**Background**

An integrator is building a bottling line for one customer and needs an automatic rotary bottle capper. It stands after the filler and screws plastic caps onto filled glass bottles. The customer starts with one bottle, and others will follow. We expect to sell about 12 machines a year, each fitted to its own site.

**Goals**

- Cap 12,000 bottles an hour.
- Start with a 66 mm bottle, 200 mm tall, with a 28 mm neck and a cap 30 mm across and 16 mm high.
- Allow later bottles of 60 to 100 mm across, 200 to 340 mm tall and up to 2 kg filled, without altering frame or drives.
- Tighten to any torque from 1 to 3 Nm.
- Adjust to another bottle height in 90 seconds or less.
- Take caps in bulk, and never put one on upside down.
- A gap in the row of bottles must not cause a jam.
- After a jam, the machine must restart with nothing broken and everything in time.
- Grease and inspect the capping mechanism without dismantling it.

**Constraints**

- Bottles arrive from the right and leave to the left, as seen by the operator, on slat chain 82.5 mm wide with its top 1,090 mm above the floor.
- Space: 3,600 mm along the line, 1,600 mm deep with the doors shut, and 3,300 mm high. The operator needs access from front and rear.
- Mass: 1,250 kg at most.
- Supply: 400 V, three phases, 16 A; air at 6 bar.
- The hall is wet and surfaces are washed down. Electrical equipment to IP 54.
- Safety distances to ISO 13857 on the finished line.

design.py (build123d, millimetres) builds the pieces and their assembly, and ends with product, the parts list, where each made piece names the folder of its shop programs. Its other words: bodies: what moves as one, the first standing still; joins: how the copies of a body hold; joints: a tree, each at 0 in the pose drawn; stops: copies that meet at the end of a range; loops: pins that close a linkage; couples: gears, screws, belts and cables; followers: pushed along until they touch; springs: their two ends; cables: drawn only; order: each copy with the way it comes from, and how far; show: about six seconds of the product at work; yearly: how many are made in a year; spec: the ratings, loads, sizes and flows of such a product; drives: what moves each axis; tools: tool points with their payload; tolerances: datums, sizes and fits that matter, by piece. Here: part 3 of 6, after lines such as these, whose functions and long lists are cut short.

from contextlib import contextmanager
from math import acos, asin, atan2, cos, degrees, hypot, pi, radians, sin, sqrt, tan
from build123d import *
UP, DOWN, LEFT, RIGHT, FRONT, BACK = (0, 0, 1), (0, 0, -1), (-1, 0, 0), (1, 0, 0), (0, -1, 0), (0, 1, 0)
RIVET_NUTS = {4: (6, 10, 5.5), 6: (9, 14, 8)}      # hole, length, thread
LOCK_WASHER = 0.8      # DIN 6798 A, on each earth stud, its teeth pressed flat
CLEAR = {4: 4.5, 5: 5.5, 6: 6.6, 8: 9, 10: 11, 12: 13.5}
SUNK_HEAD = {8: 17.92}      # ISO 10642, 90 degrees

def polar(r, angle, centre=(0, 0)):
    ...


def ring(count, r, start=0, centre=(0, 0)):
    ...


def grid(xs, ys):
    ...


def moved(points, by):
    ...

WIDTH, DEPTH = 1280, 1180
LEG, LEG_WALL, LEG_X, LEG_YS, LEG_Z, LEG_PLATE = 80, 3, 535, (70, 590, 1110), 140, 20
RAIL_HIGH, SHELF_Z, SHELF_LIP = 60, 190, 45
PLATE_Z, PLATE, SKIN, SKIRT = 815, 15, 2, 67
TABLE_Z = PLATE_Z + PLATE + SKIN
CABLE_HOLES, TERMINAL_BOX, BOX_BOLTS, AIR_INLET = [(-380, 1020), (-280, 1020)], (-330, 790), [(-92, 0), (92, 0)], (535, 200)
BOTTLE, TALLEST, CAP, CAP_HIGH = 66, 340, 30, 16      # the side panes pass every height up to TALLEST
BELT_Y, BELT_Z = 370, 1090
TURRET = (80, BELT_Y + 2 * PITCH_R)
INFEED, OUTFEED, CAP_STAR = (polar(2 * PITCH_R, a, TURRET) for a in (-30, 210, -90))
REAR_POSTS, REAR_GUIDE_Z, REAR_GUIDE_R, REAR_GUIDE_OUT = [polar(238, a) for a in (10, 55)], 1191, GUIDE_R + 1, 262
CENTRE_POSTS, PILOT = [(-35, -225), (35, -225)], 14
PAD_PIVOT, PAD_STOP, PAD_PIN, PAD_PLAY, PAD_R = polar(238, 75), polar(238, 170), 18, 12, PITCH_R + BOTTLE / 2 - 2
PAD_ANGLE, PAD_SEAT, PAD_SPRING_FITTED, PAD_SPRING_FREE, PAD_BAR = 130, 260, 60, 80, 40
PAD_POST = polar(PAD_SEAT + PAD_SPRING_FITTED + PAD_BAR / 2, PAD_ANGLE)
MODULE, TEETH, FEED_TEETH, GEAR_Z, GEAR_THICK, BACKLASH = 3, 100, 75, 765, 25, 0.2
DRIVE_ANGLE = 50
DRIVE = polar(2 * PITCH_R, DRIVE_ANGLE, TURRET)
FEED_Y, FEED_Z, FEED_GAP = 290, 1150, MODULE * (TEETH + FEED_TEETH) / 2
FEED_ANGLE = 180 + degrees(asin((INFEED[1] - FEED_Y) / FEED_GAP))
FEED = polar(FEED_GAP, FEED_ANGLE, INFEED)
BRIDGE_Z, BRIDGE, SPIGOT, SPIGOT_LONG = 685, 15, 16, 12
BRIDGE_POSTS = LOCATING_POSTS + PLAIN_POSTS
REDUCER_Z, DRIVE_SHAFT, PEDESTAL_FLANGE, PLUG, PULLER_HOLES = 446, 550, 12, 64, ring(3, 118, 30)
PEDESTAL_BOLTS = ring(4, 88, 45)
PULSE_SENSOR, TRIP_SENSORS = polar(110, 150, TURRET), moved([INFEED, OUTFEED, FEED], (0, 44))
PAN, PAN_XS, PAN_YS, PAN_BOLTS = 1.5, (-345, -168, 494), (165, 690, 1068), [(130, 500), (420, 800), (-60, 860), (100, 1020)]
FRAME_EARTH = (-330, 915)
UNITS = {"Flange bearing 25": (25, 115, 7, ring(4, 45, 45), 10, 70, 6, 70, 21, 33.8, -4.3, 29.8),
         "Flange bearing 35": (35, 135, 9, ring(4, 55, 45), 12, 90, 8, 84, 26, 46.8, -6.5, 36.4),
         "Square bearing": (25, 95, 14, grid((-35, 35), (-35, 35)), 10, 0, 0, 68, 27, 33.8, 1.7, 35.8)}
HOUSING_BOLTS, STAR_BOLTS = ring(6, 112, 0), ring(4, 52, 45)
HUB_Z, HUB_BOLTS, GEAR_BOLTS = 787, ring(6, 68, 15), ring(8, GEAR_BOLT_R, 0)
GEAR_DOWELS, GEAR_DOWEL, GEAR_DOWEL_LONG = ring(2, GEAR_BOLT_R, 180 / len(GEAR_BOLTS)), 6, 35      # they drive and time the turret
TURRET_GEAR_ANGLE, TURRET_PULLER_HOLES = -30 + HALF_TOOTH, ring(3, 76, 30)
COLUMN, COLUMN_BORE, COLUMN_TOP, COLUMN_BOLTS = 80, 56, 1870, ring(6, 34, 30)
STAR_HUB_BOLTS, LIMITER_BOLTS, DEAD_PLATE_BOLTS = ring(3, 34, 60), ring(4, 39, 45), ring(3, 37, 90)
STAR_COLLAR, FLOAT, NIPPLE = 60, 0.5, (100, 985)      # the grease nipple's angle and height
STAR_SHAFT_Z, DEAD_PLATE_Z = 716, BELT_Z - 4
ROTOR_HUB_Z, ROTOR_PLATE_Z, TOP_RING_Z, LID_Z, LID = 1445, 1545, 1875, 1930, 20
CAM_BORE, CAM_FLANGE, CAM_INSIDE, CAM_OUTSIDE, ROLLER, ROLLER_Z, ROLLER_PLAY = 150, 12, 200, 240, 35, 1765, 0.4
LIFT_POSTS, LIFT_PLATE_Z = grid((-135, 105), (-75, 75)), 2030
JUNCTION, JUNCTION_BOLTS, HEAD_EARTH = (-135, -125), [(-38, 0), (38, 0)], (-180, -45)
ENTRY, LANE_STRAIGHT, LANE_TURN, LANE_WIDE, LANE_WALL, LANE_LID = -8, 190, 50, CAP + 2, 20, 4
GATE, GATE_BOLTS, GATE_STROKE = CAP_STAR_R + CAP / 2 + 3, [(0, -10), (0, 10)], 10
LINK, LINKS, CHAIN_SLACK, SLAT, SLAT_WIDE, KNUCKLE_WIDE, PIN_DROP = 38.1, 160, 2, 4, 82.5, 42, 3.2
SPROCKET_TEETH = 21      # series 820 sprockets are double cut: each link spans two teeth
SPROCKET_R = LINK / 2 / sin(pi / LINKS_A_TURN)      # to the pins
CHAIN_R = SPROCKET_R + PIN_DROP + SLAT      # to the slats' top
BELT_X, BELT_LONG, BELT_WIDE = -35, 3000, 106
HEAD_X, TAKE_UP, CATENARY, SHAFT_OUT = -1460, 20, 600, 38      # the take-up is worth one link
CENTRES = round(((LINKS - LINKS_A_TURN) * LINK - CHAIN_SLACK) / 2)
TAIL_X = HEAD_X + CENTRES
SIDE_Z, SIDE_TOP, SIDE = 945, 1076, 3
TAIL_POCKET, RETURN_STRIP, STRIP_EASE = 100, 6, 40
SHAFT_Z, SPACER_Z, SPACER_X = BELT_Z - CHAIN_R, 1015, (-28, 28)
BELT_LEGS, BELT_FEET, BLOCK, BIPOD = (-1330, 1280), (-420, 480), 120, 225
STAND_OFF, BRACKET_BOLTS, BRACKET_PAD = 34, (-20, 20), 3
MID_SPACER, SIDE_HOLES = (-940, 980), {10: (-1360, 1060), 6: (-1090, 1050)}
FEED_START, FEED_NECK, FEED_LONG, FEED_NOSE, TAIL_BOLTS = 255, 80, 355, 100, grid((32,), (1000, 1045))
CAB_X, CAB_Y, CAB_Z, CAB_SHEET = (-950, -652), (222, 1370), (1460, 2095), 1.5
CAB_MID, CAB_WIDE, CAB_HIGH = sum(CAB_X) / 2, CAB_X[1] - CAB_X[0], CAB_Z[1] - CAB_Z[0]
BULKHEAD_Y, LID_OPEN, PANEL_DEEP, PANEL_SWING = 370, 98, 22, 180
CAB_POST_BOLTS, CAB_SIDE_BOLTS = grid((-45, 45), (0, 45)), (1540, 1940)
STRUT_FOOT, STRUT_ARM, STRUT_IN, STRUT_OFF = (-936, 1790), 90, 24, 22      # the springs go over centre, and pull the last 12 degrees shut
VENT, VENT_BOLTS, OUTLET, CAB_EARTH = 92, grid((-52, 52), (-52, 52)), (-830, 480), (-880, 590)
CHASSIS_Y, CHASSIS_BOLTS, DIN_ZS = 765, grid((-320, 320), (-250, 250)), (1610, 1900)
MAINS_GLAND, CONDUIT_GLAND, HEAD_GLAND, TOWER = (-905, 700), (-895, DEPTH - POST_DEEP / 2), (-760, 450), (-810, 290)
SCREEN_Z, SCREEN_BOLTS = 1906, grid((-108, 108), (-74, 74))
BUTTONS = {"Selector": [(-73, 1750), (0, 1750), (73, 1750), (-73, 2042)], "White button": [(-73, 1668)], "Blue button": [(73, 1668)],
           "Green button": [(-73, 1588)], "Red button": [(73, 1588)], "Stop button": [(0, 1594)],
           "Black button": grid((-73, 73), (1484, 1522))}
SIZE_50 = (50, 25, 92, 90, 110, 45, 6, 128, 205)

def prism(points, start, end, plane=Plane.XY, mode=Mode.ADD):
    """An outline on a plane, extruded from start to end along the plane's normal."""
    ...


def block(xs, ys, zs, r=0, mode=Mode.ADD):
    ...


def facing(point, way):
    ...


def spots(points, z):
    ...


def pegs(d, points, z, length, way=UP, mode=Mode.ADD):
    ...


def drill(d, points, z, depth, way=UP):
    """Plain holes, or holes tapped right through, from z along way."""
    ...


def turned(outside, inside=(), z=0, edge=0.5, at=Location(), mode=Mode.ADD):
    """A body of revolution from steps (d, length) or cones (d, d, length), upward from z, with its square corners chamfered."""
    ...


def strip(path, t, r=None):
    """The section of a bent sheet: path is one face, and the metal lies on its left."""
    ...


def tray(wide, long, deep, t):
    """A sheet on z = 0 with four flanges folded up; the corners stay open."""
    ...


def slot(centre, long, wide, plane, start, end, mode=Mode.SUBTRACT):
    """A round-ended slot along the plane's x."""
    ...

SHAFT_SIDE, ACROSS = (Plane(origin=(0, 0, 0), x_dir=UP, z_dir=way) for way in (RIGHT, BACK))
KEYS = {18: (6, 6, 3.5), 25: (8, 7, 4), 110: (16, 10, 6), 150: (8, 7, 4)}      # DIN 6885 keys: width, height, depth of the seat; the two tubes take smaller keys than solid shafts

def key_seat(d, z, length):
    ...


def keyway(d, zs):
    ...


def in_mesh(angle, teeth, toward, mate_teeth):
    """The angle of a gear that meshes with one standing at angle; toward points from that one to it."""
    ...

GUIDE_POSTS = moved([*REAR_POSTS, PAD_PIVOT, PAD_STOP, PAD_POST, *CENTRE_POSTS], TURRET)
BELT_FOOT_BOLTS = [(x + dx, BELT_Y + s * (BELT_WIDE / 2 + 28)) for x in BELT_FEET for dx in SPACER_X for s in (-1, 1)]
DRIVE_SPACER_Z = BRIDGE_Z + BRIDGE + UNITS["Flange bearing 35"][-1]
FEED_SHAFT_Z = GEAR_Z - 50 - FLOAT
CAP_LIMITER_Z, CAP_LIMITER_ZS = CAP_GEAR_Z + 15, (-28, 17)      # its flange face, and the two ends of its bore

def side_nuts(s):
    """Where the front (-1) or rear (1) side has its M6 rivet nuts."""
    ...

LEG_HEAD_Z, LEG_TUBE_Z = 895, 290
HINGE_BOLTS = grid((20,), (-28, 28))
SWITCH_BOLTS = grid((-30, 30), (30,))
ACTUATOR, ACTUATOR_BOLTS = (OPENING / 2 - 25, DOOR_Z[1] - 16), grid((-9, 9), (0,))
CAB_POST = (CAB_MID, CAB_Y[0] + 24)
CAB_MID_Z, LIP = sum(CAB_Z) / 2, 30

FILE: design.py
def make_cabinet_shell():
    (left, right), (low, high) = CAB_X, CAB_Z
    with BuildPart() as part:
        prism(strip([(left, low + LIP), (left, low), (right, low), (right, high), (left, high), (left, high - LIP)], CAB_SHEET), -CAB_Y[1], -CAB_Y[0], Plane.XZ)
        for d, points in ((CLEAR[8], moved(CAB_POST_BOLTS, CAB_POST)), (20.5, [MAINS_GLAND]), (40.5, [CONDUIT_GLAND]),
                          (VENT, [OUTLET]), (RIVET_NUTS[4][0], moved(VENT_BOLTS, OUTLET))):
            drill(d, points, low, CAB_SHEET)
        drill(40.5, [HEAD_GLAND], high, CAB_SHEET, DOWN)
        drill(20.5, [TOWER], high, CAB_SHEET, DOWN)
        drill(CLEAR[8], [(right, CONDUIT_GLAND[1], z) for z in CAB_SIDE_BOLTS], 0, CAB_SHEET, LEFT)
    return part.part


def make_bulkhead():
    with BuildPart() as part:
        block((CAB_SHEET - CAB_WIDE / 2, CAB_WIDE / 2 - CAB_SHEET), (CAB_SHEET - CAB_HIGH / 2, CAB_HIGH / 2 - CAB_SHEET), (0, 2), 2)
        drill(VENT, [(0, 0)], 0, 2)
        drill(RIVET_NUTS[4][0], VENT_BOLTS, 0, 2)
    return part.part


def make_cabinet_filler():
    with BuildPart() as part:
        block((0, BULKHEAD_Y - CAB_Y[0] + 2), (LIP - CAB_HIGH / 2, CAB_HIGH / 2 - LIP), (0, CAB_SHEET))
    return part.part


def make_panel_stop():
    with BuildPart() as part:
        turned([(16, 30)], edge=1)
    return part.part


def make_weld_boss():
    with BuildPart() as part:
        turned([(22, 12)])
        drill(8, [(0, 0)], 0, 12)      # M8, tapped after welding
    return part.part


def make_strut_boss():
    with BuildPart() as part:
        turned([(22, STRUT_OFF)])
        drill(8, [(0, 0)], 0, STRUT_OFF)      # M8, tapped after welding
    return part.part


def make_strut_lug():
    """Welded inside the door; it carries a spring's eye in behind the hinge line."""
    root = CAB_SHEET - CAB_DOOR_DEEP - GASKET_GAP - STRUT_IN
    with BuildPart() as part:
        prism([(root, -20), (12, -12, 10), (12, 12, 10), (root, 20)], -6, 6)
        drill(8, [(0, 0)], -6, 12)
    return part.part


CAB_DOOR_LONG, CAB_DOOR_DEEP, GASKET, GASKET_GAP = CAB_Y[1] - BULKHEAD_Y, 28, 6, 4       # the shut door squeezes the gasket by a third
LATCH, LATCH_BOLTS, DOOR_EARTH, DOOR_PULL = (45 - CAB_HIGH / 2, 0), grid((0,), (-22, 22)), (CAB_HIGH / 2 - 70, 280), (60 - CAB_HIGH / 2, -80)


def make_cabinet_door():
    """Its corners are welded shut and ground; they are drawn as folded"""
    with BuildPart() as part:
        tray(CAB_HIGH, CAB_DOOR_LONG, CAB_DOOR_DEEP, CAB_SHEET)
        drill(12, [LATCH], 0, CAB_SHEET)
        drill(CLEAR[6], [DOOR_PULL], 0, CAB_SHEET)
        drill(CLEAR[4], moved(LATCH_BOLTS, LATCH), 0, CAB_SHEET)
    return part.part


PANEL_LATCH = (CAB_WIDE / 2 - 45, 0)


def make_latch_strike():
    """Welded inside the cabinet's right wall; the panel's latch turns in behind it."""
    with BuildPart() as part:
        block((-22, 0), (-6, 0), (-20, 20))
    return part.part


def make_operator_panel():
    """Its corners are welded shut and ground; they are drawn as folded"""
    with BuildPart() as part:
        tray(CAB_WIDE, CAB_HIGH, PANEL_DEEP - GASKET_GAP, CAB_SHEET)
        drill(12, [PANEL_LATCH], 0, CAB_SHEET)
        drill(CLEAR[4], moved(LATCH_BOLTS, PANEL_LATCH), 0, CAB_SHEET)
        drill(22.3, [(x, CAB_MID_Z - z) for places in BUTTONS.values() for x, z in places], 0, CAB_SHEET)
        block((-98, 98), (CAB_MID_Z - SCREEN_Z - 68, CAB_MID_Z - SCREEN_Z + 68), (0, CAB_SHEET), 2, Mode.SUBTRACT)
        drill(CLEAR[4], moved(SCREEN_BOLTS, (0, CAB_MID_Z - SCREEN_Z)), 0, CAB_SHEET)
    return part.part


DIN_BOLTS = (-305, 305)

def make_chassis():
    with BuildPart() as part:
        block((-340, 340), (-275, 275), (0, 2), 4)
        drill(CLEAR[8], CHASSIS_BOLTS, 0, 2)
        drill(RIVET_NUTS[4][0], grid(DIN_BOLTS, [z - CAB_MID_Z for z in DIN_ZS]), 0, 2)
    return part.part


# ---------------------------------------------------------------- bought parts
def socket(d, z):
    with BuildSketch(Plane.XY.offset(z), mode=Mode.PRIVATE) as sketch:
        RegularPolygon(0.4 * d, 6, major_radius=False)
    extrude(sketch.sketch, -0.5 * d, mode=Mode.SUBTRACT)


def make_cap_screw(d, length):
    """ISO 4762"""
    head = {4: 7, 5: 8.5, 6: 10, 8: 13, 10: 16, 12: 18}[d]
    with BuildPart() as part:
        turned([(d - 1, d, 0.5), (d, length - 0.5), (head, 0.9 * d), (head, head - 0.2 * d, 0.1 * d)], z=-length, edge=0)
        socket(d, d)
    return part.part


def make_button_screw(d, length):
    """ISO 7380"""
    head, high = {4: (7.6, 2.2), 6: (10.5, 3.3)}[d]
    with BuildPart() as part:
        turned([(d - 1, d, 0.5), (d, length - 0.5), (head, 0.15 * high), (head, 0.9 * head, 0.25 * high), (0.9 * head, 0.45 * head, 0.6 * high)], z=-length, edge=0)
        socket(0.6 * d, high)
    return part.part


def make_countersunk_screw(d, length):
    """ISO 10642"""
    high = (SUNK_HEAD[d] - d) / 2
    with BuildPart() as part:
        turned([(d - 1, d, 0.5), (d, length - high - 0.5), (d, SUNK_HEAD[d], high)], z=-length, edge=0)
        socket(0.8 * d, 0)
    return part.part


def make_set_screw(d, length):
    with BuildPart() as part:
        turned([(d - 1, d, 0.5), (d, length - 0.5)], z=-length, edge=0)
        socket(0.6 * d, 0)
    return part.part


def make_dowel(d, length):
    with BuildPart() as part:
        turned([(d, length)])
    return part.part


def make_nut(d, across, high):
    with BuildPart() as part:
        prism(ring(6, across / sqrt(3)), 0, high)
        drill(d, [(0, 0)], 0, high)
    return part.part


def make_rivet_nut(d):
    """Flush with the sheet on z = 0; the bulge behind the sheet is left out"""
    hole, long, thread = RIVET_NUTS[d]
    with BuildPart() as part:
        turned([(hole, long)], [(d, thread), (d + 1, long - thread)], z=-long, edge=0)
    return part.part


def make_ring(bore, outside, high, edge=0.3):
    """A washer, a plain bush, a magnet ring or a seal."""
    with BuildPart() as part:
        turned([(outside, high)], [(bore, high)], edge=edge)
    return part.part


def make_flanged_bush(bore, outside, long, flange, thick):
    with BuildPart() as part:
        turned([(outside, long), (flange, thick)], [(bore, long + thick)], z=-long)
    return part.part


def make_key(d, length):
    """DIN 6885 A, as it lies in a shaft of diameter d."""
    wide, high, deep = KEYS[d]
    with BuildPart() as part:
        slot((0, 0), length, wide, SHAFT_SIDE, d / 2 - deep, d / 2 - deep + high, Mode.ADD)
    return part.part


BEARINGS = {"6205": (25, 33.6, 52, 15), "6202": (15, 21.4, 35, 11), "32022": (110, 136, 170, 38),
            "61920": (100, 118, 140, 20), "3001": (12, 17, 28, 12), "3004": (20, 29, 42, 16), "3206": (30, 44, 62, 23.8)}      # bore, inner ring, outside, width


def make_inner_ring(size):
    bore, inner, _, wide = BEARINGS[size]
    return make_ring(bore, inner, wide, 0.5)


def make_outer_ring(size):
    _, inner, outside, wide = BEARINGS[size]
    return make_ring(inner + 0.6, outside, wide, 0.5)


def make_lock_nut(d, outside, high):
    """DIN 981; it bears with its face on z = 0."""
    with BuildPart() as part:
        turned([(d + 0.55 * (outside - d), outside, high / 4), (outside, 0.75 * high)], [(d, high)], edge=0)
        with PolarLocations(outside / 2, 4):
            Box((outside - d) / 3, outside / 8, 2 * high, mode=Mode.SUBTRACT)
    return part.part


def make_unit_housing(kind):
    _, flange, thick, bolts, bolt, pilot, long, body, high, inner, *_ = UNITS[kind]
    with BuildPart() as part:
        if pilot:
            turned([(pilot - 0.04, long), (flange, thick)], z=-long, edge=1)
        else:
            block((-flange / 2, flange / 2), (-flange / 2, flange / 2), (0, thick), 12)
        turned([(body, body - 4, high - thick)], z=thick, edge=0)
        drill(inner + 0.4, [(0, 0)], -long, long + high)
        drill(inner + 14, [(0, 0)], -long, 4)
        drill(bolt + 2, bolts, 0, thick)
    return part.part


def make_unit_ring(kind):
    bore, *_, inner, foot, top = UNITS[kind]
    with BuildPart() as part:
        turned([(inner, top - foot)], [(bore, top - foot)], z=foot)
        drill(5, [(0, 0, top - 4)], 0, inner, RIGHT)
    return part.part


def motor_box(size, angle):
    """The middle of a gearmotor's terminal box, with +x away from the motor."""
    gap, _, _, neck, *_, d, long = size
    return Plane(origin=(0, -gap, -neck), x_dir=UP, z_dir=LEFT).location * Rot(0, 0, angle) * Pos(0.52 * d, 0, 1.25 * gap + 12 + 0.33 * long)


def make_gearmotor(size, box_angle):
    """The output flange lies on z = 0, the case below it, the motor along -x; box_angle turns the terminal box about the motor."""
    gap, bore, wide, neck, flange, circle, bolt, d, long = size
    half, axis = 0.95 * gap + 12, Plane(origin=(0, -gap, -neck), x_dir=UP, z_dir=LEFT)
    start = half + 0.3 * gap
    with BuildPart() as part:
        block((-half, half), (-gap - 0.7 * gap, half), (-neck - 0.42 * wide, -neck + 0.42 * wide), 0.25 * gap)
        turned([(1.7 * gap, wide), (1.45 * gap, neck - wide / 2 - 14), (flange, 14)], z=-neck - wide / 2, edge=1)
        turned([(1.25 * gap, 2 * half + 8), (1.25 * gap, 0.8 * d, 0.3 * gap), (1.1 * d, 0.06 * d), (0.84 * d, 0.62 * long - 0.06 * d), (d, 0.32 * long), (d, 0.8 * d, 0.06 * long)],
               z=-half - 8, edge=1, at=axis.location)
        with Locations(*[axis.location * Rot(0, 0, a) * Pos(0.44 * d, 0, start + 0.36 * long) for a in range(0, 360, 18)]):
            Box(0.1 * d, 0.025 * d, 0.5 * long)
        with Locations(motor_box(size, box_angle)):
            Box(0.36 * d, 0.6 * d, 0.6 * d)
        drill(0.7 * d, [axis.from_local_coords((0, 0, start + long)).to_tuple()], 0, 2, RIGHT)
        drill(bore + 15.4, [(0, 0)], -neck - wide, neck + wide)
        drill(1.6 * gap + 1, [(0, 0)], -neck - 0.15 * wide - 0.1, 0.3 * wide + 0.2)
        drill(bolt, ring(4, circle, 45), 0, 14, DOWN)
    return part.part


def make_hollow_shaft(size):
    """With the worm wheel, and a keyway or a shrink disc."""
    gap, bore, wide, neck, *_ = size
    with BuildPart() as part:
        turned([(bore + 15, 0.35 * wide), (1.6 * gap, 0.3 * wide), (bore + 15, 0.35 * wide)], [(bore, wide)], z=-neck - wide / 2)
        if bore in KEYS:
            keyway(bore, (-neck - wide, 0))
        else:
            turned([(bore + 50, 22), (bore + 15, 4)], [(bore - 0.06, 22), (bore, 4)], z=-neck - wide / 2 - 25)
    return part.part


def make_blanking_plug():
    with BuildPart() as part:
        turned([(PLUG - 1, PLUG + 1, 3), (PLUG + 1, 9), (PLUG + 8, PLUG + 4, 3)], [(PLUG - 10, 12), (0, 3)], z=-12)
    return part.part


def make_grommet(hole, bore, high):
    with BuildPart() as part:
        turned([(hole + 0.6, 5), (hole + 3.6, hole + 1, high)], [(bore, high + 5)], z=-5)
    return part.part


def make_grease_nipple():
    """DIN 71412 A"""
    with BuildPart() as part:
        turned([(8, 6), (6, 4), (4, 3), (4, 6.5, 1.5), (6.5, 3, 3)], z=-6, edge=0)
        prism(ring(6, 5.2), 0, 3)
    return part.part


def make_foot_pad():
    with BuildPart() as part:
        turned([(104, 12), (104, 40, 14)], edge=2)
    return part.part


def make_foot_stem():
    with BuildPart() as part:
        turned([(20, 170)], z=26)
        prism(ring(6, 14), 26, 44)
    return part.part


def make_torque_limiter():
    """Its flange face lies on z = 0."""
    with BuildPart() as part:
        high = TABLE_Z - 15 - GEAR_Z
        turned([(70, 14), (96, 36), (60, GEAR_THICK), (44, high - GEAR_THICK - 2), (33.6, 2)], [(25, high + 50)], z=-50)
        keyway(25, (-50, high))
        drill(6, LIMITER_BOLTS, 0, 14, DOWN)
    return part.part


def make_cap_limiter():
    """Its flange face lies on z = 0 and looks down."""
    low, high = CAP_LIMITER_ZS
    with BuildPart() as part:
        turned([(44, -low - 15), (60, 15), (104, 30)], [(25, high - low), (44, 30 - high)], z=low)
        keyway(25, CAP_LIMITER_ZS)
        drill(6, LIMITER_BOLTS, 0, 14)
    return part.part


def make_locking_assembly():
    """As it stands with its cones drawn tight."""
    with BuildPart() as part:
        turned([(60.06, GEAR_THICK)], [(34.95, GEAR_THICK)])
        pegs(9, ring(12, 24), GEAR_THICK, 6)
    return part.part


def make_hand_knob(stud):
    with BuildPart() as part:
        turned([(8, stud), (34, 8), (22, 8), (52, 16)], z=-stud, edge=1)
        drill(14, ring(6, 29), 16, 16)
    return part.part


def make_lift_screw():
    """Tr40 x 7 with a machined end; z = 0 is the shoulder under its bearing."""
    with BuildPart() as part:
        turned([(40, 320), (30, 33), (25, 190)], z=-320)
        key_seat(25, LIFT_PLATE_Z + 10 + SIZE_50[3] - LID_Z - LID, 32)
    return part.part


def make_lift_nut():
    with BuildPart() as part:
        turned([(COLUMN_BORE - 0.4, 60), (79, 12)], [(40.1, 72)], z=-60)
        drill(CLEAR[6], COLUMN_BOLTS, 0, 12)
    return part.part


def make_track_roller():
    with BuildPart() as part:
        turned([(16, 32), (24, 1.5), (ROLLER, 18)], z=-32)
    return part.part


def make_chuck_liner():
    """Its teeth, which take the cap's knurl, are left out"""
    with BuildPart() as part:
        turned([(35.9, 10)], [(35, CAP - 0.6, 4), (CAP - 0.6, 6)], edge=0)
    return part.part


def make_split_collar():
    with BuildPart() as part:
        turned([(56, 15)], [(31.95, 15)])
        block((0, 30), (-0.8, 0.8), (0, 15), mode=Mode.SUBTRACT)
        drill(6, [(22, 0, 7.5)], 0, 20, BACK)
        drill(CLEAR[6], [(22, 0, 7.5)], 0, 20, FRONT)
        drill(11, [(22, -7, 7.5)], 0, 20, FRONT)
    return part.part


def pinch(z, slit):
    """The lug, slit and M8 thread that draw a socket shut on a 60 mm tube."""
    block((32, 54), (-14, 14), (z - 12, z + 12), 3)
    block((0, 60), (-1, 1), slit, mode=Mode.SUBTRACT)
    drill(8, [(44, 0, z)], 0, 14, BACK)
    drill(CLEAR[8], [(44, 0, z)], 0, 14, FRONT)


def make_bevel_case():
    with BuildPart() as part:
        block((-35, 35), (-35, 35), (-35, 35), 4)
        drill(36.4, [(0, 0)], -35, 46)
        drill(55, [(0, 0)], -22.1, 10.2)
        drill(16.4, [(0, 0, 0)], 0, 35, RIGHT)
        drill(6, [(x, -35, z) for x, z in grid((-24, 24), (-24, 24))], 0, 12, BACK)
    return part.part


def make_bevel_input():
    with BuildPart() as part:
        turned([(36, 13), (54, 10), (36, 22)], [(25, 31), (0, 14)], z=-35)
        keyway(25, (-35, -4))
    return part.part


def make_bevel_output():
    """Drawn from the feed screw's end face."""
    start = FEED[0] + 19 - FEED_START
    with BuildPart() as part:
        turned([(16, 30 - start)], z=start)
        drill(5, [(-10, 0, 16)], 0, 20, RIGHT)
    return part.part


def make_sprocket():
    """As it stands with its halves bolted tight on the shaft."""
    with BuildPart() as part:
        turned([(2 * SPROCKET_R, 43)], [(24.95, 43)], z=-21.5)
        keyway(25, (-22, 22))
        drill(13, ring(SPROCKET_TEETH, SPROCKET_R), -22, 44)      # the knuckles lie in every second seat
    return part.part


def chain_loop(r):
    """The corners of a line that rounds both sprockets at r and climbs from each onto the return strips."""
    lying, end, corners = SIDE_Z + SIDE + RETURN_STRIP + CHAIN_R - r - SHAFT_Z, CENTRES / 2 + r, []
    for s, run in ((-1, CATENARY + STRIP_EASE), (1, TAIL_POCKET + STRIP_EASE)):
        climb = atan2(lying, run) + asin(r / hypot(lying, run))
        corners += [(s * (CENTRES / 2 - run), lying), (s * end, lying - (run + r) * tan(climb), r), (s * end, r, r)][::s]
    return corners


def make_slat_chain():
    """The knuckles are drawn down to their pins' line, and the sag behind the drive is left out"""
    with BuildPart() as part:
        for wide, outer, inner in ((SLAT_WIDE, CHAIN_R, CHAIN_R - SLAT), (KNUCKLE_WIDE, CHAIN_R - SLAT, SPROCKET_R)):
            prism(chain_loop(outer), -wide / 2, wide / 2, Plane.XZ)
            prism(chain_loop(inner), -wide / 2, wide / 2, Plane.XZ, Mode.SUBTRACT)
        with Locations(*[(LINK * k, 0, CHAIN_R) for k in range(-37, 38)]):
            Box(2, 84, 3, mode=Mode.SUBTRACT)
    return part.part


def make_wear_strip():
    """It ends one link short of each shaft, where the slats dip onto the sprocket."""
    high = BELT_Z - SLAT - SIDE_TOP
    with BuildPart() as part:
        prism([(0, 0), (24, 0), (24, -SIDE), (14, -SIDE), (14, -7), (30, -7), (30, high), (0, high)], LINK - CENTRES / 2, CENTRES / 2 - LINK, Plane.YZ)
    return part.part


def make_return_strip():
    """It clips on a lower flange and carries the chain's return run; both ends are eased."""
    high, half = RETURN_STRIP, (CENTRES - CATENARY - TAIL_POCKET) / 2
    with BuildPart() as part:
        prism([(7, 0), (24, 0), (24, -SIDE), (14, -SIDE), (14, -7), (30, -7), (30, high), (7, high)], -half, half, Plane.YZ)
        for s in (-1, 1):
            prism([(s * half, 0.5), (s * half, high), (s * (half - STRIP_EASE), high)], -31, 0, Plane.XZ, Mode.SUBTRACT)
    return part.part


def make_leg_head():
    with BuildPart() as part:
        turned([(72, 62)], [(60, 60), (0, 2)], z=-95, edge=2)
        pinch(-80, (-95, -45))
        block((-45, 45), (-BELT_WIDE / 2, BELT_WIDE / 2), (-35, 16), 4)
        for s in (-1, 1):
            drill(8, [(x, s * BELT_WIDE / 2, 0) for x in SPACER_X], 0, 20, (0, -s, 0))
    return part.part


def make_bipod():
    side = [(40, 320), (190, 290, 120), (BIPOD + 20, 215, 30), (BIPOD + 20, 170), (BIPOD - 20, 170), (175, 235, 70), (40, 262)]
    with BuildPart() as part:
        prism(side + [(-p[0], *p[1:]) for p in side[::-1]], -21, 21, Plane.YZ)
        turned([(80, 95)], z=260, edge=3)
        drill(60, [(0, 0)], LEG_TUBE_Z, 70)
        pinch(338, (300, 355))
        drill(16, [(0, -BIPOD), (0, BIPOD)], 170, 36)
    return part.part


def make_bipod_foot():
    with BuildPart() as part:
        turned([(62, 8), (62, 24, 12), (16, 175 - BLOCK)], edge=1)
    return part.part


def make_bracket_foot():
    """Its back lies on y = 0."""
    with BuildPart() as part:
        block((-30, 30), (-8, 0), (-12, 12), 2)
        block((-13, 13), (-STAND_OFF - 13, 0), (-14, 14), 4)
        drill(12, [(0, -STAND_OFF)], -14, 28)
        drill(CLEAR[6], [(x, 0, 0) for x in BRACKET_BOLTS], 0, 8, FRONT)
    return part.part


def make_bracket_head():
    """A cross block: its knob clamps the upright rod and the rail clamp's rod."""
    with BuildPart() as part:
        block((-12, 26), (-13, 13), (-19, 19), 3)
        turned([(12, 8), (32, 14)], edge=2, at=facing((-12, 0, 0), LEFT))
        drill(12, [(0, 0)], -19, 38)
        drill(12, [(14, -13, 0)], 0, 26, BACK)
    return part.part


def make_rail_clamp():
    """The rail's back lies on y = 0."""
    with BuildPart() as part:
        block((-14, 14), (-5, 6), (-19, 19), 2)
        block((-14, 14), (0, 6), (-15, 15), mode=Mode.SUBTRACT)
        pegs(12, [(0, -5, 0)], 0, 65, FRONT)
    return part.part


def make_photocell():
    with BuildPart() as part:
        block((-28, 28), (-6, 0), (-12, 44), 2)
        block((-22, 22), (-16, -3), (36, 44))
        block((-22, 22), (-39, -10), (40, 200), 5)
        pegs(14, [(0, -10, 150)], 0, 3, BACK)
        drill(CLEAR[6], [(x, 0, 0) for x in BRACKET_BOLTS], 0, 6, FRONT)
    return part.part


def make_barrel_sensor():
    """M12 x 1; it looks along +z from z = 0."""
    with BuildPart() as part:
        turned([(8, 10), (12, 80)], z=-90)
    return part.part


def make_gate_cylinder():
    with BuildPart() as part:
        block((-13, 13), (-15, 15), (0, 30), 2)
        drill(6.05, [(0, 0)], 0, 28)
        drill(CLEAR[4], GATE_BOLTS, 0, 30)
    return part.part


def make_gate_rod():
    """Its soft tip holds the first cap down while that waits on a land of the star."""
    with BuildPart() as part:
        turned([(6, 26)], z=CAP_HIGH - 1.5 + GATE_STROKE - LANE_WALL - LANE_LID, edge=1)
    return part.part


def make_junction_box():
    with BuildPart() as part:
        block((-46, 46), (-15, 15), (0, 5), 4)
        block((-30, 30), (-30, 30), (0, 150), 8)
        turned([(56, 40, 20)], z=150, edge=0)
        drill(CLEAR[6], JUNCTION_BOLTS, 0, 5)
    return part.part


def make_terminal_box():
    with BuildPart() as part:
        block((-102, 102), (-15, 15), (0, 4), 4)
        block((-80, 80), (-60, 60), (0, 80), 8)
        drill(CLEAR[6], BOX_BOLTS, 0, 4)
        pegs(22, [(80, y, 45) for y in (-43, -19, 19, 43)], 0, 15, RIGHT)
        pegs(48, [(50, -60, 45)], 0, 15, FRONT)
        pegs(46, [(-50, 0)], 80, 15)
    return part.part


def make_eye_bolt():
    with BuildPart() as part:
        turned([(10, 17), (24, 16, 14)], z=-17)
        with Locations(Location(Plane.XZ) * Pos(0, 32, 0)):
            Torus(19, 6)
    return part.part


REGULATORS, GAUGE_DROP = {"Sorter": 100, "Filter": 140}, 53


def make_regulator(high):
    """On an M12 stud, with a gauge that looks along -y."""
    with BuildPart() as part:
        turned([(12, 16), (38, high - 30), (26, 30)], z=-16, edge=1)
        turned([(14, 26), (46, 18)], [(0, 42), (40, 2)], at=facing((0, 0, high - GAUGE_DROP), FRONT))
    return part.part


def make_gauge_dial():
    with BuildPart() as part:
        turned([(40, 1.5)], edge=0)
    return part.part


def make_air_valve():
    with BuildPart() as part:
        turned([(12, 10), (20, 26), (32, 30), (12, 24)], z=-10, edge=1)
        pegs(14, [(-24, 0, 40)], 0, 48, RIGHT)
    return part.part


def make_air_nozzle():
    """M8; it blows along -z."""
    with BuildPart() as part:
        turned([(8, 10), (13, 14)], [(2, 16), (6, 8)], z=-10)
    return part.part


def knuckles(t, long, middle):
    for low, high in ((-0.2 * long + 0.2, 0.2 * long - 0.2),) if middle else ((-long / 2, -0.2 * long), (0.2 * long, long / 2)):
        pegs(2 * t, [(0, 0)], low, high - low)
        block((0, t + 1) if middle else (-t - 1, 0), (0, t), (low, high))


def make_fixed_leaf(t, wide, long, swing, screwed=False):
    """The pin lies on z, the leaf's back on y = t; a lug stops the other leaf at swing."""
    with BuildPart() as part:
        block((-wide, -t - 0.3), (0, t), (-long / 2, long / 2))
        knuckles(t, long, False)
        pegs(t, [(0, 0)], -long / 2, long)
        if swing < 180:
            for zs in ((-long / 2, -long / 2 + 10), (long / 2 - 10, long / 2)):
                prism([(0, 0), polar(t + 6, -swing), (-t - 6, 0)], *zs)
        if screwed:
            drill(CLEAR[6], [(-u, t, v) for u, v in HINGE_BOLTS], 0, t, FRONT)
            drill(11, [(-u, 0, v) for u, v in HINGE_BOLTS], 0, 6, BACK)
    return part.part


def make_moving_leaf(t, wide, long, screwed=False):
    with BuildPart() as part:
        block((t + 0.3, wide), (0, t), (-long / 2, long / 2))
        knuckles(t, long, True)
        drill(t + 0.1, [(0, 0)], -long / 2, long)
        if screwed:
            drill(6, [(u, t, v) for u, v in HINGE_BOLTS], 0, t, FRONT)
    return part.part


def make_door_switch():
    with BuildPart() as part:
        block((-42, 42), (16, 44), (-34, 0), 3)
        drill(CLEAR[4], SWITCH_BOLTS, -34, 34)
    return part.part


def make_door_actuator():
    with BuildPart() as part:
        block((-15, 15), (-12, 12), (0, 8), 2)
        drill(4, ACTUATOR_BOLTS, 0, 7)
    return part.part


CAM_Z = CAB_DOOR_DEEP + GASKET_GAP + CAB_SHEET


def make_latch_case():
    """z = 0 is the door's outer face."""
    with BuildPart() as part:
        block((-12, 12), (-30, 30), (CAB_SHEET, CAM_Z - 3), 2)
        pegs(4, [(10, 12), (-10, -10)], CAM_Z - 3, 6)
        drill(10.1, [(0, 0)], 0, CAM_Z)
        drill(4, LATCH_BOLTS, CAB_SHEET, 10)
    return part.part


def make_latch_cam():
    """Drawn open; a quarter turn puts the door's behind the cabinet's lower lip, and the panel's behind its strike."""
    with BuildPart() as part:
        turned([(10, CAM_Z + 3), (16, 3)], z=-6, edge=0)
        prism([(-8, -8, 7.9), (8, -8, 7.9), (8, 35, 4), (-8, 35, 4)], CAM_Z, CAM_Z + 3)
        block((-6, 6), (-1.5, 1.5), (-6, -2), mode=Mode.SUBTRACT)
    return part.part


def edge_gasket(wide, long, high):
    """It clips on a tray's rim."""
    rim = lambda inset: ((inset - wide / 2, wide / 2 - inset), (inset - long / 2, long / 2 - inset))
    block(*rim(0), (0, high), 3)
    block(*rim(CAB_SHEET), (-2.5, 0), 3)
    block(*rim(8), (-2.5, high), 3, Mode.SUBTRACT)


def make_door_gasket():
    with BuildPart() as part:
        edge_gasket(CAB_HIGH, CAB_DOOR_LONG, GASKET)
    return part.part


def make_panel_gasket():
    """Drawn as the shut panel squeezes it"""
    with BuildPart() as part:
        edge_gasket(CAB_WIDE, CAB_HIGH, GASKET_GAP)
    return part.part


ENTRIES = grid((-20, 20), (-20, 20))


def make_entry_plate():
    with BuildPart() as part:
        block((-62, 62), (-62, 62), (0, 10), 6)
        drill(7, ENTRIES, 0, 10)
        drill(CLEAR[4], VENT_BOLTS, 0, 10)
    return part.part


def make_door_knob():
    with BuildPart() as part:
        turned([(16, 14), (26, 10)], [(6, 12), (0, 12)], edge=1)
    return part.part


def make_pendant():
    """A jog switch on a coiled lead; the plug's M12 x 1 thread points along +x."""
    coil = lambda turns: [step for _ in range(turns) for step in ((16, 24, 4), (24, 16, 4))]
    with BuildPart() as part:
        pegs(12, [(0, 0, 0)], 0, 8, RIGHT)
        pegs(20, [(0, 0, 0)], 0, 50, LEFT)
        turned(coil(44) + [(12, 28)], edge=0, at=Pos(-42, 0, -380))
        turned(coil(26) + [(26, 60), (26, 14, 14)], edge=0, at=Pos(-82, 0, -380))
        revolve(Pos(-42, 0, -380) * Face(Wire.make_circle(10)), Axis((-62, 0, -380), BACK), 180)
    return part.part


STRUT_TUBE, STRUT_ROD = 160, 196


def strut_half(d, long):
    pegs(20, [(0, -5, 0)], 0, 10, BACK)
    pegs(8, [(0, 0)], 0, 20)
    pegs(d, [(0, 0)], 14, long - 14)
    drill(10.1, [(0, -5, 0)], 0, 10, BACK)


def make_strut_tube():
    with BuildPart() as part:
        strut_half(18, STRUT_TUBE)
        drill(8.1, [(0, 0)], 20, STRUT_TUBE)
    return part.part


def make_strut_rod():
    with BuildPart() as part:
        strut_half(8, STRUT_ROD)
    return part.part


def make_shoulder_screw(shoulder):
    with BuildPart() as part:
        turned([(8, 11), (10, shoulder + 0.4), (16, 7)], z=-11, edge=0.2)
        socket(6, shoulder + 7.4)
    return part.part


def make_din_rail():
    """EN 60715, 35 x 7.5"""
    side = [(13.5, 0), (13.5, 6.5), (17.5, 6.5), (17.5, 7.5), (12.5, 7.5), (12.5, 1)]
    with BuildPart() as part:
        prism(side + [(-y, z) for y, z in side[::-1]], -315, 315, Plane.YZ)
        drill(CLEAR[4], grid(DIN_BOLTS, [0]), 0, 1)
    return part.part


def make_rail_device(wide, high, deep, ways):
    """A unit that clips on a DIN rail, with a stepped front and a row of terminals at each end."""
    side = [(17.5, 7.5), (17.5, 6.5), (16.9, 6.5), (17.5, 4), (high / 2, 4), (high / 2, 0.7 * deep), (high / 4, 0.7 * deep), (high / 4, deep)]
    with BuildPart() as part:
        prism(side + [(-y, z) for y, z in side[::-1]], -wide / 2, wide / 2, Plane.YZ)
        drill(5, grid([(k + 0.5 - ways / 2) * wide / ways for k in range(ways)], (-0.38 * high, 0.38 * high)), 0.7 * deep, 4, DOWN)
    return part.part


def make_gland(d, bore, high):
    with BuildPart() as part:
        turned([(d, 12), (d + 8, 5), (d + 4, high - 10), (d + 4, bore + 3, 5)], [(bore, high + 12)], z=-12)
    return part.part


def make_elbow_gland():
    with BuildPart() as part:
        turned([(40, 12), (48, 5), (44, 65), (44, 34, 6)], [(30, 80), (0, 8)], z=-12)
        pegs(42, [(16, 0, 52)], 0, 44, RIGHT)
        drill(20, [(0, 0, 52)], 0, 60, RIGHT)
    return part.part


def make_filter_fan():
    with BuildPart() as part:
        block((-62, 62), (-62, 62), (0, 20), 6)
        with Locations(*[(0, y, 20) for y in range(-40, 41, 10)]):
            Box(88, 5, 10, mode=Mode.SUBTRACT)
        drill(CLEAR[4], VENT_BOLTS, 0, 20)
    return part.part


def make_tower_pole():
    with BuildPart() as part:
        turned([(20, 12), (50, 10), (24, 90), (50, 70, 10), (70, 23)], z=-12)
    return part.part


def make_tower_lamp():
    with BuildPart() as part:
        turned([(70, 6), (67, 58)], edge=1)
    return part.part


def make_screen_case():
    with BuildPart() as part:
        block((-117, 117), (-84, 84), (0, 9), 4)
        block((-97, 97), (-67, 67), (-40, 0), 2)
        block((-92, 92), (-48, 62), (8, 9), mode=Mode.SUBTRACT)
        with Locations(*[(x, -66, 9) for x in range(-84, 85, 24)]):
            Box(16, 12, 1.6)
        drill(4, SCREEN_BOLTS, 0, 7)
    return part.part


def make_screen_glass():
    with BuildPart() as part:
        block((-92, 92), (-48, 62), (8, 9))
    return part.part


def make_button(kind):
    """For a 22.3 hole, M22 x 1."""
    with BuildPart() as part:
        turned([(22, 16), (29, 6), *{"push": [(23, 4)], "turn": [(25, 3)], "stop": [(22, 14), (40, 9), (40, 26, 5)]}[kind]], z=-16)
        if kind == "turn":
            prism([polar(13, a) + (1.5,) for a in (35, 55, 215, 235)], 9, 22)
    return part.part


def make_contact_block():
    with BuildPart() as part:
        block((-15, 15), (-15, 15), (-44, 0), 2)
        drill(22, [(0, 0)], 0, 16, DOWN)
    return part.part


def make_legend_holder():
    with BuildPart() as part:
        block((-16, 16), (-16, 34), (0, 1.5), 2)
        drill(22.3, [(0, 0)], 0, 1.5)
    return part.part


def make_ring_terminal():
    with BuildPart() as part:
        pegs(15, [(0, 0)], 0, 1)
        block((0, 22), (-2.5, 2.5), (0, 1))
        pegs(6, [(12, 0, 3.5)], 0, 10, RIGHT)
        drill(8.4, [(0, 0)], 0, 1)
    return part.part


def make_air_coupling():
    with BuildPart() as part:
        turned([(28, 30), (22, 10), (28, 26)], [(0, 46), (13, 20)], edge=1)
    return part.part


def make_mains_plug():
    with BuildPart() as part:
        turned([(20, 50, 30), (56, 60), (72, 10), (54, 36)], [(0, 104), (48, 32)], edge=1)
    return part.part


# ---------------------------------------------------------------- the copies, in the order in which they are fitted
# Screws and lock nuts on whatever turns, and the threaded sensors, are set with medium threadlocker.
# Bought bearings, bushes, keys and dowels are drawn at nominal size; their own tolerance makes the press.
PLACES, BODIES, JOINS, JOINTS, COUPLES, LOOPS, STOPS, FOLLOWERS, SPRINGS, ORDER = {}, {"frame": []}, [], [], [], [], [], [], [], []
open_steps, open_bodies = [ORDER], ["frame"]


def at(point, z=0, angle=0):
    return Location((*point[:2], z), (0, 0, angle))


def frame(origin, x, z):
    return Location(Plane(origin=origin, x_dir=x, z_dir=z))


FLIP = Rot(180, 0, 0)


def point_of(place, point=(0, 0, 0)):
    return [round(c, 4) for c in (place * Pos(*point)).position]


def way_of(place, way=UP):
    return [round(b - a, 6) for a, b in zip(place.position, (place * Pos(*way)).position)]


def copy(piece, place, body=None, **joins):
    """Places a copy and gives its name; joins: weld=other, press=[others] and so on."""
    PLACES.setdefault(piece, []).append(place)
    name = f"{piece}-{len(PLACES[piece])}"
    BODIES.setdefault(body or open_bodies[-1], []).append(name)
    JOINS.extend([name, other, kind] for kind, others in joins.items() for other in ([others] if isinstance(others, str) else others))
    return name


def copies(piece, shape):
    return [place * shape for place in PLACES[piece]]


def put(names, way=UP, travel=100, **how):
    straight = {} if "path" in how or "in_place" in how else {"from": list(way), "travel": travel}
    open_steps[-1].append({"put": list(names), **straight, **how})
    return names


def fit(piece, place, way=UP, travel=100, body=None, **joins):
    return put([copy(piece, place, body, **joins)], way, travel)[0]


def screws(size, place, points, z=0, way=UP, kind="Screw", body=None, travel=None, **how):
    """Screws whose heads bear on points of a placed piece; way points from shank to head."""
    names = [copy(f"{kind} {size}", place * facing(p, way), body) for p in spots(points, z)]
    return put(names, way_of(place, way), travel or int(size.split("x")[1]) + 5, **how)


def screws_on_plastic(size, place, points, z):
    """M6 screws, each with a washer under its head."""
    put([copy("Washer M6", place * at(p, z)) for p in points], way_of(place), 10)
    screws(size, place, points, z + 1.6)


def rivet_nuts(d, sheet, place, points, z=0, way=UP):
    """way points out of the sheet, toward what is screwed on."""
    put([copy(f"Rivet nut M{d}", place * facing(p, way), crimp=sheet) for p in spots(points, z)], way_of(place, way), 15)


def earth_stud(place, screw="M8x12", **how):
    fit("Ring terminal", place, way_of(place), 10)
    fit("Lock washer M8", place * Pos(0, 0, 1), way_of(place), 10)
    screws(screw, place, [(0, 0)], 1 + LOCK_WASHER, **how)


@contextmanager
def body(name):
    open_bodies.append(name)
    yield
    open_bodies.pop()


@contextmanager
def group(name, way=UP, travel=100, **how):
    """What is built aside and then put in as one."""
    open_steps.append([])
    yield
    steps = open_steps.pop()
    open_steps[-1].append({"group": name, "steps": steps})
    put([f"@{name}"], way, travel, **how)


def joint(name, kind, on, moves, point, axis=UP, **words):
    JOINTS.append({"name": name, "type": kind, "on": on, "moves": moves, "at": list(point), "axis": list(axis), **words})


def couple(follows, drive, ratio, *between, **words):
    COUPLES.append({"follows": follows, "drive": drive, "ratio": ratio, "between": list(between), **words})


def bearing(size, place, way, outer_body, inner_body, travel=60):
    return put([copy(f"Bearing {size} outer", place, outer_body), copy(f"Bearing {size} inner", place, inner_body)], way, travel)


def pressed(*pairs):
    JOINS.extend([a, b, "press"] for a, b in pairs)


def flange_unit(kind, place, turning, screw, reach=None, washer=0):
    put([copy(f"{kind} housing", place), copy(f"{kind} ring", place, turning)], way_of(place), 60)
    _, _, thick, bolts, bolt, *_ = UNITS[kind]
    if washer:
        put([copy(f"Washer M{bolt}", place * at(p, thick)) for p in bolts], way_of(place), 25)
    screws(screw, place, bolts, thick + washer, travel=reach)
    return place, kind, turning


def lock_ring(unit, **how):
    """The set screw of a flange bearing."""
    place, kind, turning = unit
    bore, *_, top = UNITS[kind]
    name = copy("Set screw M5x5", place * facing((bore / 2 + 5, 0, top - 4), RIGHT), turning)
    put([name], way_of(place, RIGHT), 70, **how)


def key(size, shaft, place, z, drop=0):
    name, out = copy(f"Key {size}", place * Pos(0, 0, z), press=shaft), way_of(place, RIGHT)
    put([name], out, 12, **({"path": [[12 * c for c in out], [0, 0, -drop]]} if drop else {}))


def end_washer(place):
    """place: on the hub's end face, looking outward."""
    fit("End washer", place, way_of(place), 20)
    screws("M8x20", place, [(0, 0)], 5)


def hub_with(piece, place, screw, thick, fasten=screws):
    """A star hub with the wheel that is screwed to its flange."""
    fit("Star hub", place)
    wheel = fit(piece, place * Pos(0, 0, 25), way_of(place), 40)
    fasten(screw, place, STAR_HUB_BOLTS, 25 + thick)
    return wheel


def sprung(name, guide, pin, pivot, axis, swing, spring, seat, fitted):
    """A hinged guide that a spring holds against its stop pin."""
    joint(name, "hinge", "frame", name, pivot, axis, range=[0, swing])
    STOPS.extend({"joint": name, "at": v, "between": [guide, pin]} for v in (0, swing))
    SPRINGS.append({"copy": fit(spring, seat, UP, 40), "from": [name, point_of(seat)], "to": ["frame", point_of(seat, (0, 0, fitted))]})


def cover_on(piece, wall, centre, r, bolts):
    """A rolled cover, screwed to rivet nuts in a round wall."""
    for angle, z in bolts:
        rivet_nuts(4, wall, at(centre, z, angle), [(r - 0.02, 0)], way=RIGHT)
    fit(piece, at(centre), (*polar(1, sum(angle for angle, _ in bolts) / len(bolts)), 0), 30)
    for angle, z in bolts:
        screws("M4x12", at(centre, z, angle), [(r + 1.5, 0)], way=RIGHT, kind="Button screw")

def fit_frame():
    table = fit("Table plate", Pos(0, 0, PLATE_Z))
    legs = {(x, y): fit("Leg", Pos(x, y, LEG_Z), DOWN, weld=table) for x, y in grid((-LEG_X, LEG_X), LEG_YS)}
    for y, z in ((LEG_YS[0], PLATE_Z - RAIL_HIGH / 2), (LEG_YS[2], PLATE_Z - RAIL_HIGH / 2), (LEG_YS[1], SHELF_Z - 15)):
        rail = fit("Cross rail", frame((LEG / 2 - LEG_X, y, z), UP, RIGHT), DOWN, 760, weld=[legs[-LEG_X, y], legs[LEG_X, y]])
    for x in (-LEG_X, LEG_X):
        for near, far in zip(LEG_YS, LEG_YS[1:]):
            fit("Side rail", frame((x, near + LEG / 2, PLATE_Z - RAIL_HIGH / 2), RIGHT, BACK), (x / LEG_X, 0, 0), 200, weld=[legs[x, near], legs[x, far]])
    for y, angle, s in ((LEG_YS[0], 0, -1), (LEG_YS[2], 180, 1)):
        fit("Shelf", at((0, y + s * LEG / 2), SHELF_Z, angle), DOWN, 200, weld=[legs[-LEG_X, y], legs[LEG_X, y], rail])
    for (x, y), leg in legs.items():
        fit("Leg plate", Pos(x, y, LEG_Z - LEG_PLATE), DOWN, weld=leg)
    for s in (-1, 1):
        fit("Base panel", frame((s * (LEG_X + LEG / 2), DEPTH / 2, LEG_Z), (0, s, 0), (s, 0, 0)), (s, 0, 0), weld=[legs[s * LEG_X, y] for y in LEG_YS])
    fit("Base panel", frame((0, LEG_YS[2] + LEG / 2, LEG_Z), LEFT, BACK), BACK, weld=[legs[x, LEG_YS[2]] for x in (-LEG_X, LEG_X)])
    for k, foot in enumerate(grid((-LEG_X, LEG_X), LEG_YS[::2]), 1):
        with group(f"foot {k}", DOWN, 80):
            put([copy("Foot pad", at(foot)), copy("Foot stem", at(foot))])
            fit("Foot nut", at(foot, LEG_Z - LEG_PLATE - 18))
    skin = fit("Table skin", Pos(0, 0, PLATE_Z + PLATE))
    put([copy("Table grommet", at(p, TABLE_Z), press=skin) for p in CABLE_HOLES], UP, 20)
    for piece, points in (("Guide post", CENTRE_POSTS), ("Rear guide post", [*REAR_POSTS, PAD_PIVOT, PAD_STOP])):
        put([copy(piece, at(p, TABLE_Z)) for p in moved(points, TURRET)])
    fit("Spring post", at(TURRET) * at(PAD_POST, TABLE_Z, PAD_ANGLE))
    screws("M10x35", Location(), GUIDE_POSTS, PLATE_Z, DOWN, travel=150)
    put([copy("Bridge post", at(p, BRIDGE_Z + BRIDGE)) for p in BRIDGE_POSTS], DOWN)
    put([copy("Washer M12", at(p, TABLE_Z)) for p in BRIDGE_POSTS], UP, 10)
    screws("M12x35", Location(), BRIDGE_POSTS, TABLE_Z + 2.5)
    fit("Terminal box", at(TERMINAL_BOX, PLATE_Z) * FLIP, DOWN)
    screws("M6x16", at(TERMINAL_BOX), BOX_BOLTS, PLATE_Z - 4, DOWN, travel=150)
    earth_stud(at(FRAME_EARTH, PLATE_Z) * FLIP, travel=150)


def fit_main_drive():
    T = lambda z, angle=0: at(TURRET, z, angle)
    with group("turret bearing"):
        housing = fit("Turret housing", T(TABLE_Z))
        upper = bearing("32022", T(1000), UP, "frame", "turret")
        fit("Turret seal", T(1039), press=housing)
        hub = fit("Turret hub", T(HUB_Z), UP, 280, "turret")
        lower = bearing("32022", T(TABLE_Z), DOWN, "frame", "turret", 95)
        fit("Lower turret seal", T(TABLE_Z - 15), DOWN, press=housing)
        fit("Seal sleeve", T(TABLE_Z - 15), DOWN, body="turret")
        fit("Lock nut KM22", T(TABLE_Z - 15) * FLIP, DOWN, body="turret")
        pressed((upper[0], housing), (lower[0], housing), (upper[1], hub), (lower[1], hub))
    screws("M10x30", T(0), HOUSING_BOLTS, TABLE_Z + 15)
    nipple = T(NIPPLE[1], NIPPLE[0]) * facing((97.5, 0, 0), RIGHT)
    fit("Grease nipple", nipple, way_of(nipple), 20)
    gear = fit("Turret gear", T(GEAR_Z, TURRET_GEAR_ANGLE), DOWN, 150, "turret")
    screws("M6x35", T(0, TURRET_GEAR_ANGLE), GEAR_BOLTS, GEAR_Z, DOWN, body="turret", travel=150)
    put([copy("Dowel 6x35", T(GEAR_Z, TURRET_GEAR_ANGLE) * at(p), "turret", press=[gear, hub]) for p in GEAR_DOWELS], DOWN, 150)
    joint("turret", "hinge", "frame", "turret", (*TURRET, 1000))

    for name, centre, angle in STAR_UNITS:
        S = lambda z: at(centre, z, angle)
        with group(f"{name} bearing", UP, 200):
            housing = fit("Star housing", at(centre, TABLE_Z))
            upper = bearing("6205", S(DEAD_PLATE_Z - 15), UP, "frame", name)
            fit("Star seal", S(DEAD_PLATE_Z + 3), press=housing)
            shaft = fit("Star shaft", S(STAR_SHAFT_Z), UP, 400, name)
            fit("Star spacer", S(TABLE_Z), DOWN, 370, name)
            lower = bearing("6205", S(TABLE_Z - 15), DOWN, "frame", name, 130)
            pressed((upper[0], housing), (lower[0], housing), (upper[1], shaft), (lower[1], shaft))
            with body(name):
                key("8x7x32", shaft, S(STAR_SHAFT_Z), 45)
                key("8x7x32", shaft, S(DEAD_PLATE_Z), 48)
        screws("M8x30", at(centre), STAR_BOLTS, TABLE_Z + 15)
        with body(name):
            with group(f"{name} gear", DOWN, 120):
                fit("Torque limiter", S(GEAR_Z))
                wheel = fit("Star gear", S(GEAR_Z))
                screws_on_plastic("M6x35", S(GEAR_Z), LIMITER_BOLTS, GEAR_THICK)
            end_washer(S(GEAR_Z - 50) * FLIP)
        joint(name, "hinge", "frame", name, (*centre, 1000))
        couple(name, "turret", -1, wheel, gear)

    F = lambda z: at(FEED, z, FEED_SHAFT_ANGLE)
    inner = flange_unit("Flange bearing 25", at(FEED, TABLE_Z), "feed shaft", "M10x25")
    with body("feed shaft"):
        shaft = fit("Feed shaft", F(FEED_SHAFT_Z), UP, 160)
        lock_ring(inner)
        fit("Feed spacer", F(TABLE_Z - 15 - FLOAT), DOWN, 120)
        key("8x7x32", shaft, F(FEED_SHAFT_Z), 45, 150)
        key("8x7x32", shaft, F(FEED_Z), -23)
        with group("feed pinion", DOWN, 120):
            fit("Feed limiter", F(GEAR_Z - FLOAT))
            pinion = fit("Feed pinion", F(GEAR_Z - FLOAT))
            screws("M6x35", F(GEAR_Z - FLOAT), LIMITER_BOLTS, GEAR_THICK)
        end_washer(F(FEED_SHAFT_Z) * FLIP)
    joint("feed shaft", "hinge", "frame", "feed shaft", (*FEED, TABLE_Z + 20))
    couple("feed shaft", "infeed star", -TEETH / FEED_TEETH, pinion, "Star gear-1")

    D = lambda z, angle=in_mesh(TURRET_GEAR_ANGLE, TEETH, DRIVE_ANGLE, TEETH): at(DRIVE, z, angle)
    shaft_z = GEAR_Z + GEAR_THICK - DRIVE_SHAFT
    with group("bridge", path=[[0, 0, -95], [0, -1100, 0]]):
        fit("Bridge plate", Pos(0, 0, BRIDGE_Z))
        with group("pedestal", DOWN):
            tube = fit("Pedestal tube", D(REDUCER_Z + PEDESTAL_FLANGE, 0))
            fit("Pedestal flange", D(REDUCER_Z, 0), DOWN, weld=tube)
            fit("Pedestal flange", D(BRIDGE_Z - PEDESTAL_FLANGE, 45), weld=tube)
        screws("M10x25", D(0, 45), PEDESTAL_BOLTS, BRIDGE_Z - PEDESTAL_FLANGE, DOWN)
        inner = flange_unit("Flange bearing 35", D(BRIDGE_Z + BRIDGE, 0), "drive shaft", "M12x25", washer=2.5)
        with body("drive shaft"):
            fit("Drive spacer", D(DRIVE_SPACER_Z))
            lock = fit("Locking assembly", D(GEAR_Z))
            wheel = fit("Drive gear", D(GEAR_Z), press=lock)      # slid on, then gripped by the cones as their screws are drawn
        fit("Proximity sensor", at(PULSE_SENSOR, GEAR_Z - 2), DOWN)
    put([copy("Washer M12", at(p, BRIDGE_Z - 2.5)) for p in BRIDGE_POSTS], DOWN, 150)
    screws("M12x35", Location(), BRIDGE_POSTS, BRIDGE_Z - 2.5, DOWN, travel=150)
    with group("gear pan", path=[[0, 0, -380], [0, -1100, 0]]):
        pan = fit("Gear pan", Pos(0, 0, BRIDGE_Z - PAN))
        on_pan = [fit("Gear fence", Pos(0, 0, BRIDGE_Z), UP, 150, weld=pan),
                  *put([copy("Sensor boss", at(p, BRIDGE_Z), weld=pan) for p in TRIP_SENSORS]),
                  *put([copy("Trip sensor", at(p, GEAR_Z - 41)) for p in TRIP_SENSORS], DOWN)]
    motor = put([copy("Main gearmotor", D(REDUCER_Z, 0)), copy("Main output", D(REDUCER_Z), "drive shaft")], FRONT, 1100)
    screws("M10x25", D(0, 0), PEDESTAL_BOLTS, REDUCER_Z + PEDESTAL_FLANGE)
    fit("Drive shaft", D(shaft_z), UP, 600, "drive shaft", press=[lock, motor[1]])      # a slide fit until locking assembly and shrink disc are drawn
    lock_ring(inner, aside={name: [0, 0, -100] for name in (pan, *on_pan)})
    screws("M6x12", Location(), PAN_BOLTS, BRIDGE_Z - PAN, DOWN, travel=60)
    fit("Blanking plug", D(TABLE_Z, 0), UP, 20, press="Table plate-1")
    joint("drive shaft", "hinge", "frame", "drive shaft", (*DRIVE, BRIDGE_Z + 30))
    couple("drive shaft", "turret", -1, wheel, gear)
    fit("Column", T(BRIDGE_Z + BRIDGE), UP, 420)


STAR_UNITS = [("infeed star", INFEED, 150), ("outfeed star", OUTFEED, 90)]
FEED_SHAFT_ANGLE = in_mesh(STAR_UNITS[0][2], TEETH, FEED_ANGLE, FEED_TEETH)


def fit_conveyor():
    line, half = Pos(0, BELT_Y, 0), BELT_WIDE / 2
    head, tail = (Pos(x, BELT_Y, SHAFT_Z) for x in (HEAD_X, TAIL_X))
    middle, returning = HEAD_X + CENTRES / 2, (HEAD_X + CATENARY + TAIL_X - TAIL_POCKET) / 2
    across = lambda y: frame((0, y, 0), UP, BACK)
    stations = [x + dx for x in BELT_LEGS + BELT_FEET for dx in SPACER_X]
    with group("conveyor", path=[[0, 0, 340], [0, -500, 0]]):
        rear = fit("Rear side", line)
        rivet_nuts(6, rear, line, [(x, half, z) for x, z in side_nuts(1)], way=BACK)
        put([copy("Conveyor gearmotor", head * frame((0, half, 0), RIGHT, FRONT)), copy("Conveyor output", head * frame((0, half, 0), UP, FRONT), "head shaft")], BACK)
        screws("M6x16", head, [(x, half - SIDE, z) for x, z in ring(4, SIZE_50[5], 45)], way=FRONT)
        fit("Wear strip", at((middle, BELT_Y + half), SIDE_TOP, 180), FRONT, 30, clamp=rear)
        fit("Return strip", at((returning, BELT_Y + half), SIDE_Z + SIDE, 180), FRONT, 30, clamp=rear)
        fit("Nut plate", tail * across(half - SIDE - 8), FRONT, 40)
        rings = [flange_unit("Square bearing", tail * across(half), "tail shaft", "M10x25")]
        wheels = []
        for name, place, seats in (("head shaft", head, (0, half + SIZE_50[3])), ("tail shaft", tail, (0,))):
            with body(name), group(name, FRONT, 200):
                shaft = fit(name.capitalize(), place * across(-half - SHAFT_OUT))
                key("8x7x32", shaft, place * across(0), 0)
                wheels.append(fit("Sprocket", place * across(0), FRONT, 130, press=shaft))      # really two halves bolted round the shaft and its key
                for z in seats[1:]:
                    key("8x7x32", shaft, place * across(0), z)
            joint(name, "hinge", "frame", name, point_of(place), FRONT)
        put([copy("Conveyor spacer", Pos(x, BELT_Y, z) * across(SIDE - half)) for x, z in grid(stations, [SPACER_Z]) + [MID_SPACER]], FRONT)
        with group("front side", FRONT):
            front = fit("Front side", line)
            rivet_nuts(6, front, line, [(x, -half, z) for x, z in side_nuts(-1)], way=FRONT)
            fit("Wear strip", Pos(middle, BELT_Y - half, SIDE_TOP), BACK, 30, clamp=front)
            fit("Return strip", Pos(returning, BELT_Y - half, SIDE_Z + SIDE), BACK, 30, clamp=front)
            put([copy("Nut plate", place * across(SIDE - half)) for place in (tail, head)], BACK, 40)
        for s in (-1, 1):
            put([copy("Leg cheek", frame((x, BELT_Y + s * half, 0), (-s, 0, 0), (0, s, 0))) for x in BELT_LEGS], (0, s, 0))
            put([copy("Conveyor foot", at((x, BELT_Y + s * half), TABLE_Z, 90 - 90 * s)) for x in BELT_FEET], (0, s, 0))
            screws("M8x20", line, [(x, s * (half + 4), SPACER_Z) for x in stations], way=(0, s, 0))
            screws("M8x16", line, [(MID_SPACER[0], s * half, MID_SPACER[1])], way=(0, s, 0))
        rings += [flange_unit("Square bearing", place * frame((0, -half, 0), UP, FRONT), name, "M10x25") for name, place in (("tail shaft", tail), ("head shaft", head))]
        for unit in rings:
            lock_ring(unit)
        put([copy("Slat chain", Pos(middle, BELT_Y, SHAFT_Z))], in_place="wound")      # hinged slats, laid on and pinned; drawn as one band
    screws("M8x20", Location(), BELT_FOOT_BOLTS, TABLE_Z + 4)
    COUPLES.append({"follows": "tail shaft", "drive": "head shaft", "between": wheels[::-1], "belt": "Slat chain-1"})
    for k, x in enumerate(BELT_LEGS, 1):
        place = Pos(x, BELT_Y, 0)
        with group(f"conveyor leg {k}", DOWN):
            bipod = fit("Bipod", place)
            feet = put([copy("Bipod foot", place * Pos(0, y, BLOCK)) for y in (-BIPOD, BIPOD)], DOWN)
            tube = fit("Leg tube", place * Pos(0, 0, LEG_TUBE_Z), clamp=bipod)
            fit("Leg head", place * Pos(0, 0, LEG_HEAD_Z), clamp=tube)
            screws("M8x30", place, [(44, -14, 338), (44, -14, LEG_HEAD_Z - 80)], way=FRONT)
        for s, foot in zip((-1, 1), feet):
            screws("M8x20", place, [(dx, s * (half + 4), LEG_HEAD_Z) for dx in SPACER_X], way=(0, s, 0))
            fit("Wooden block", place * Pos(0, s * BIPOD, 0), (0, s, 0), rests=foot)
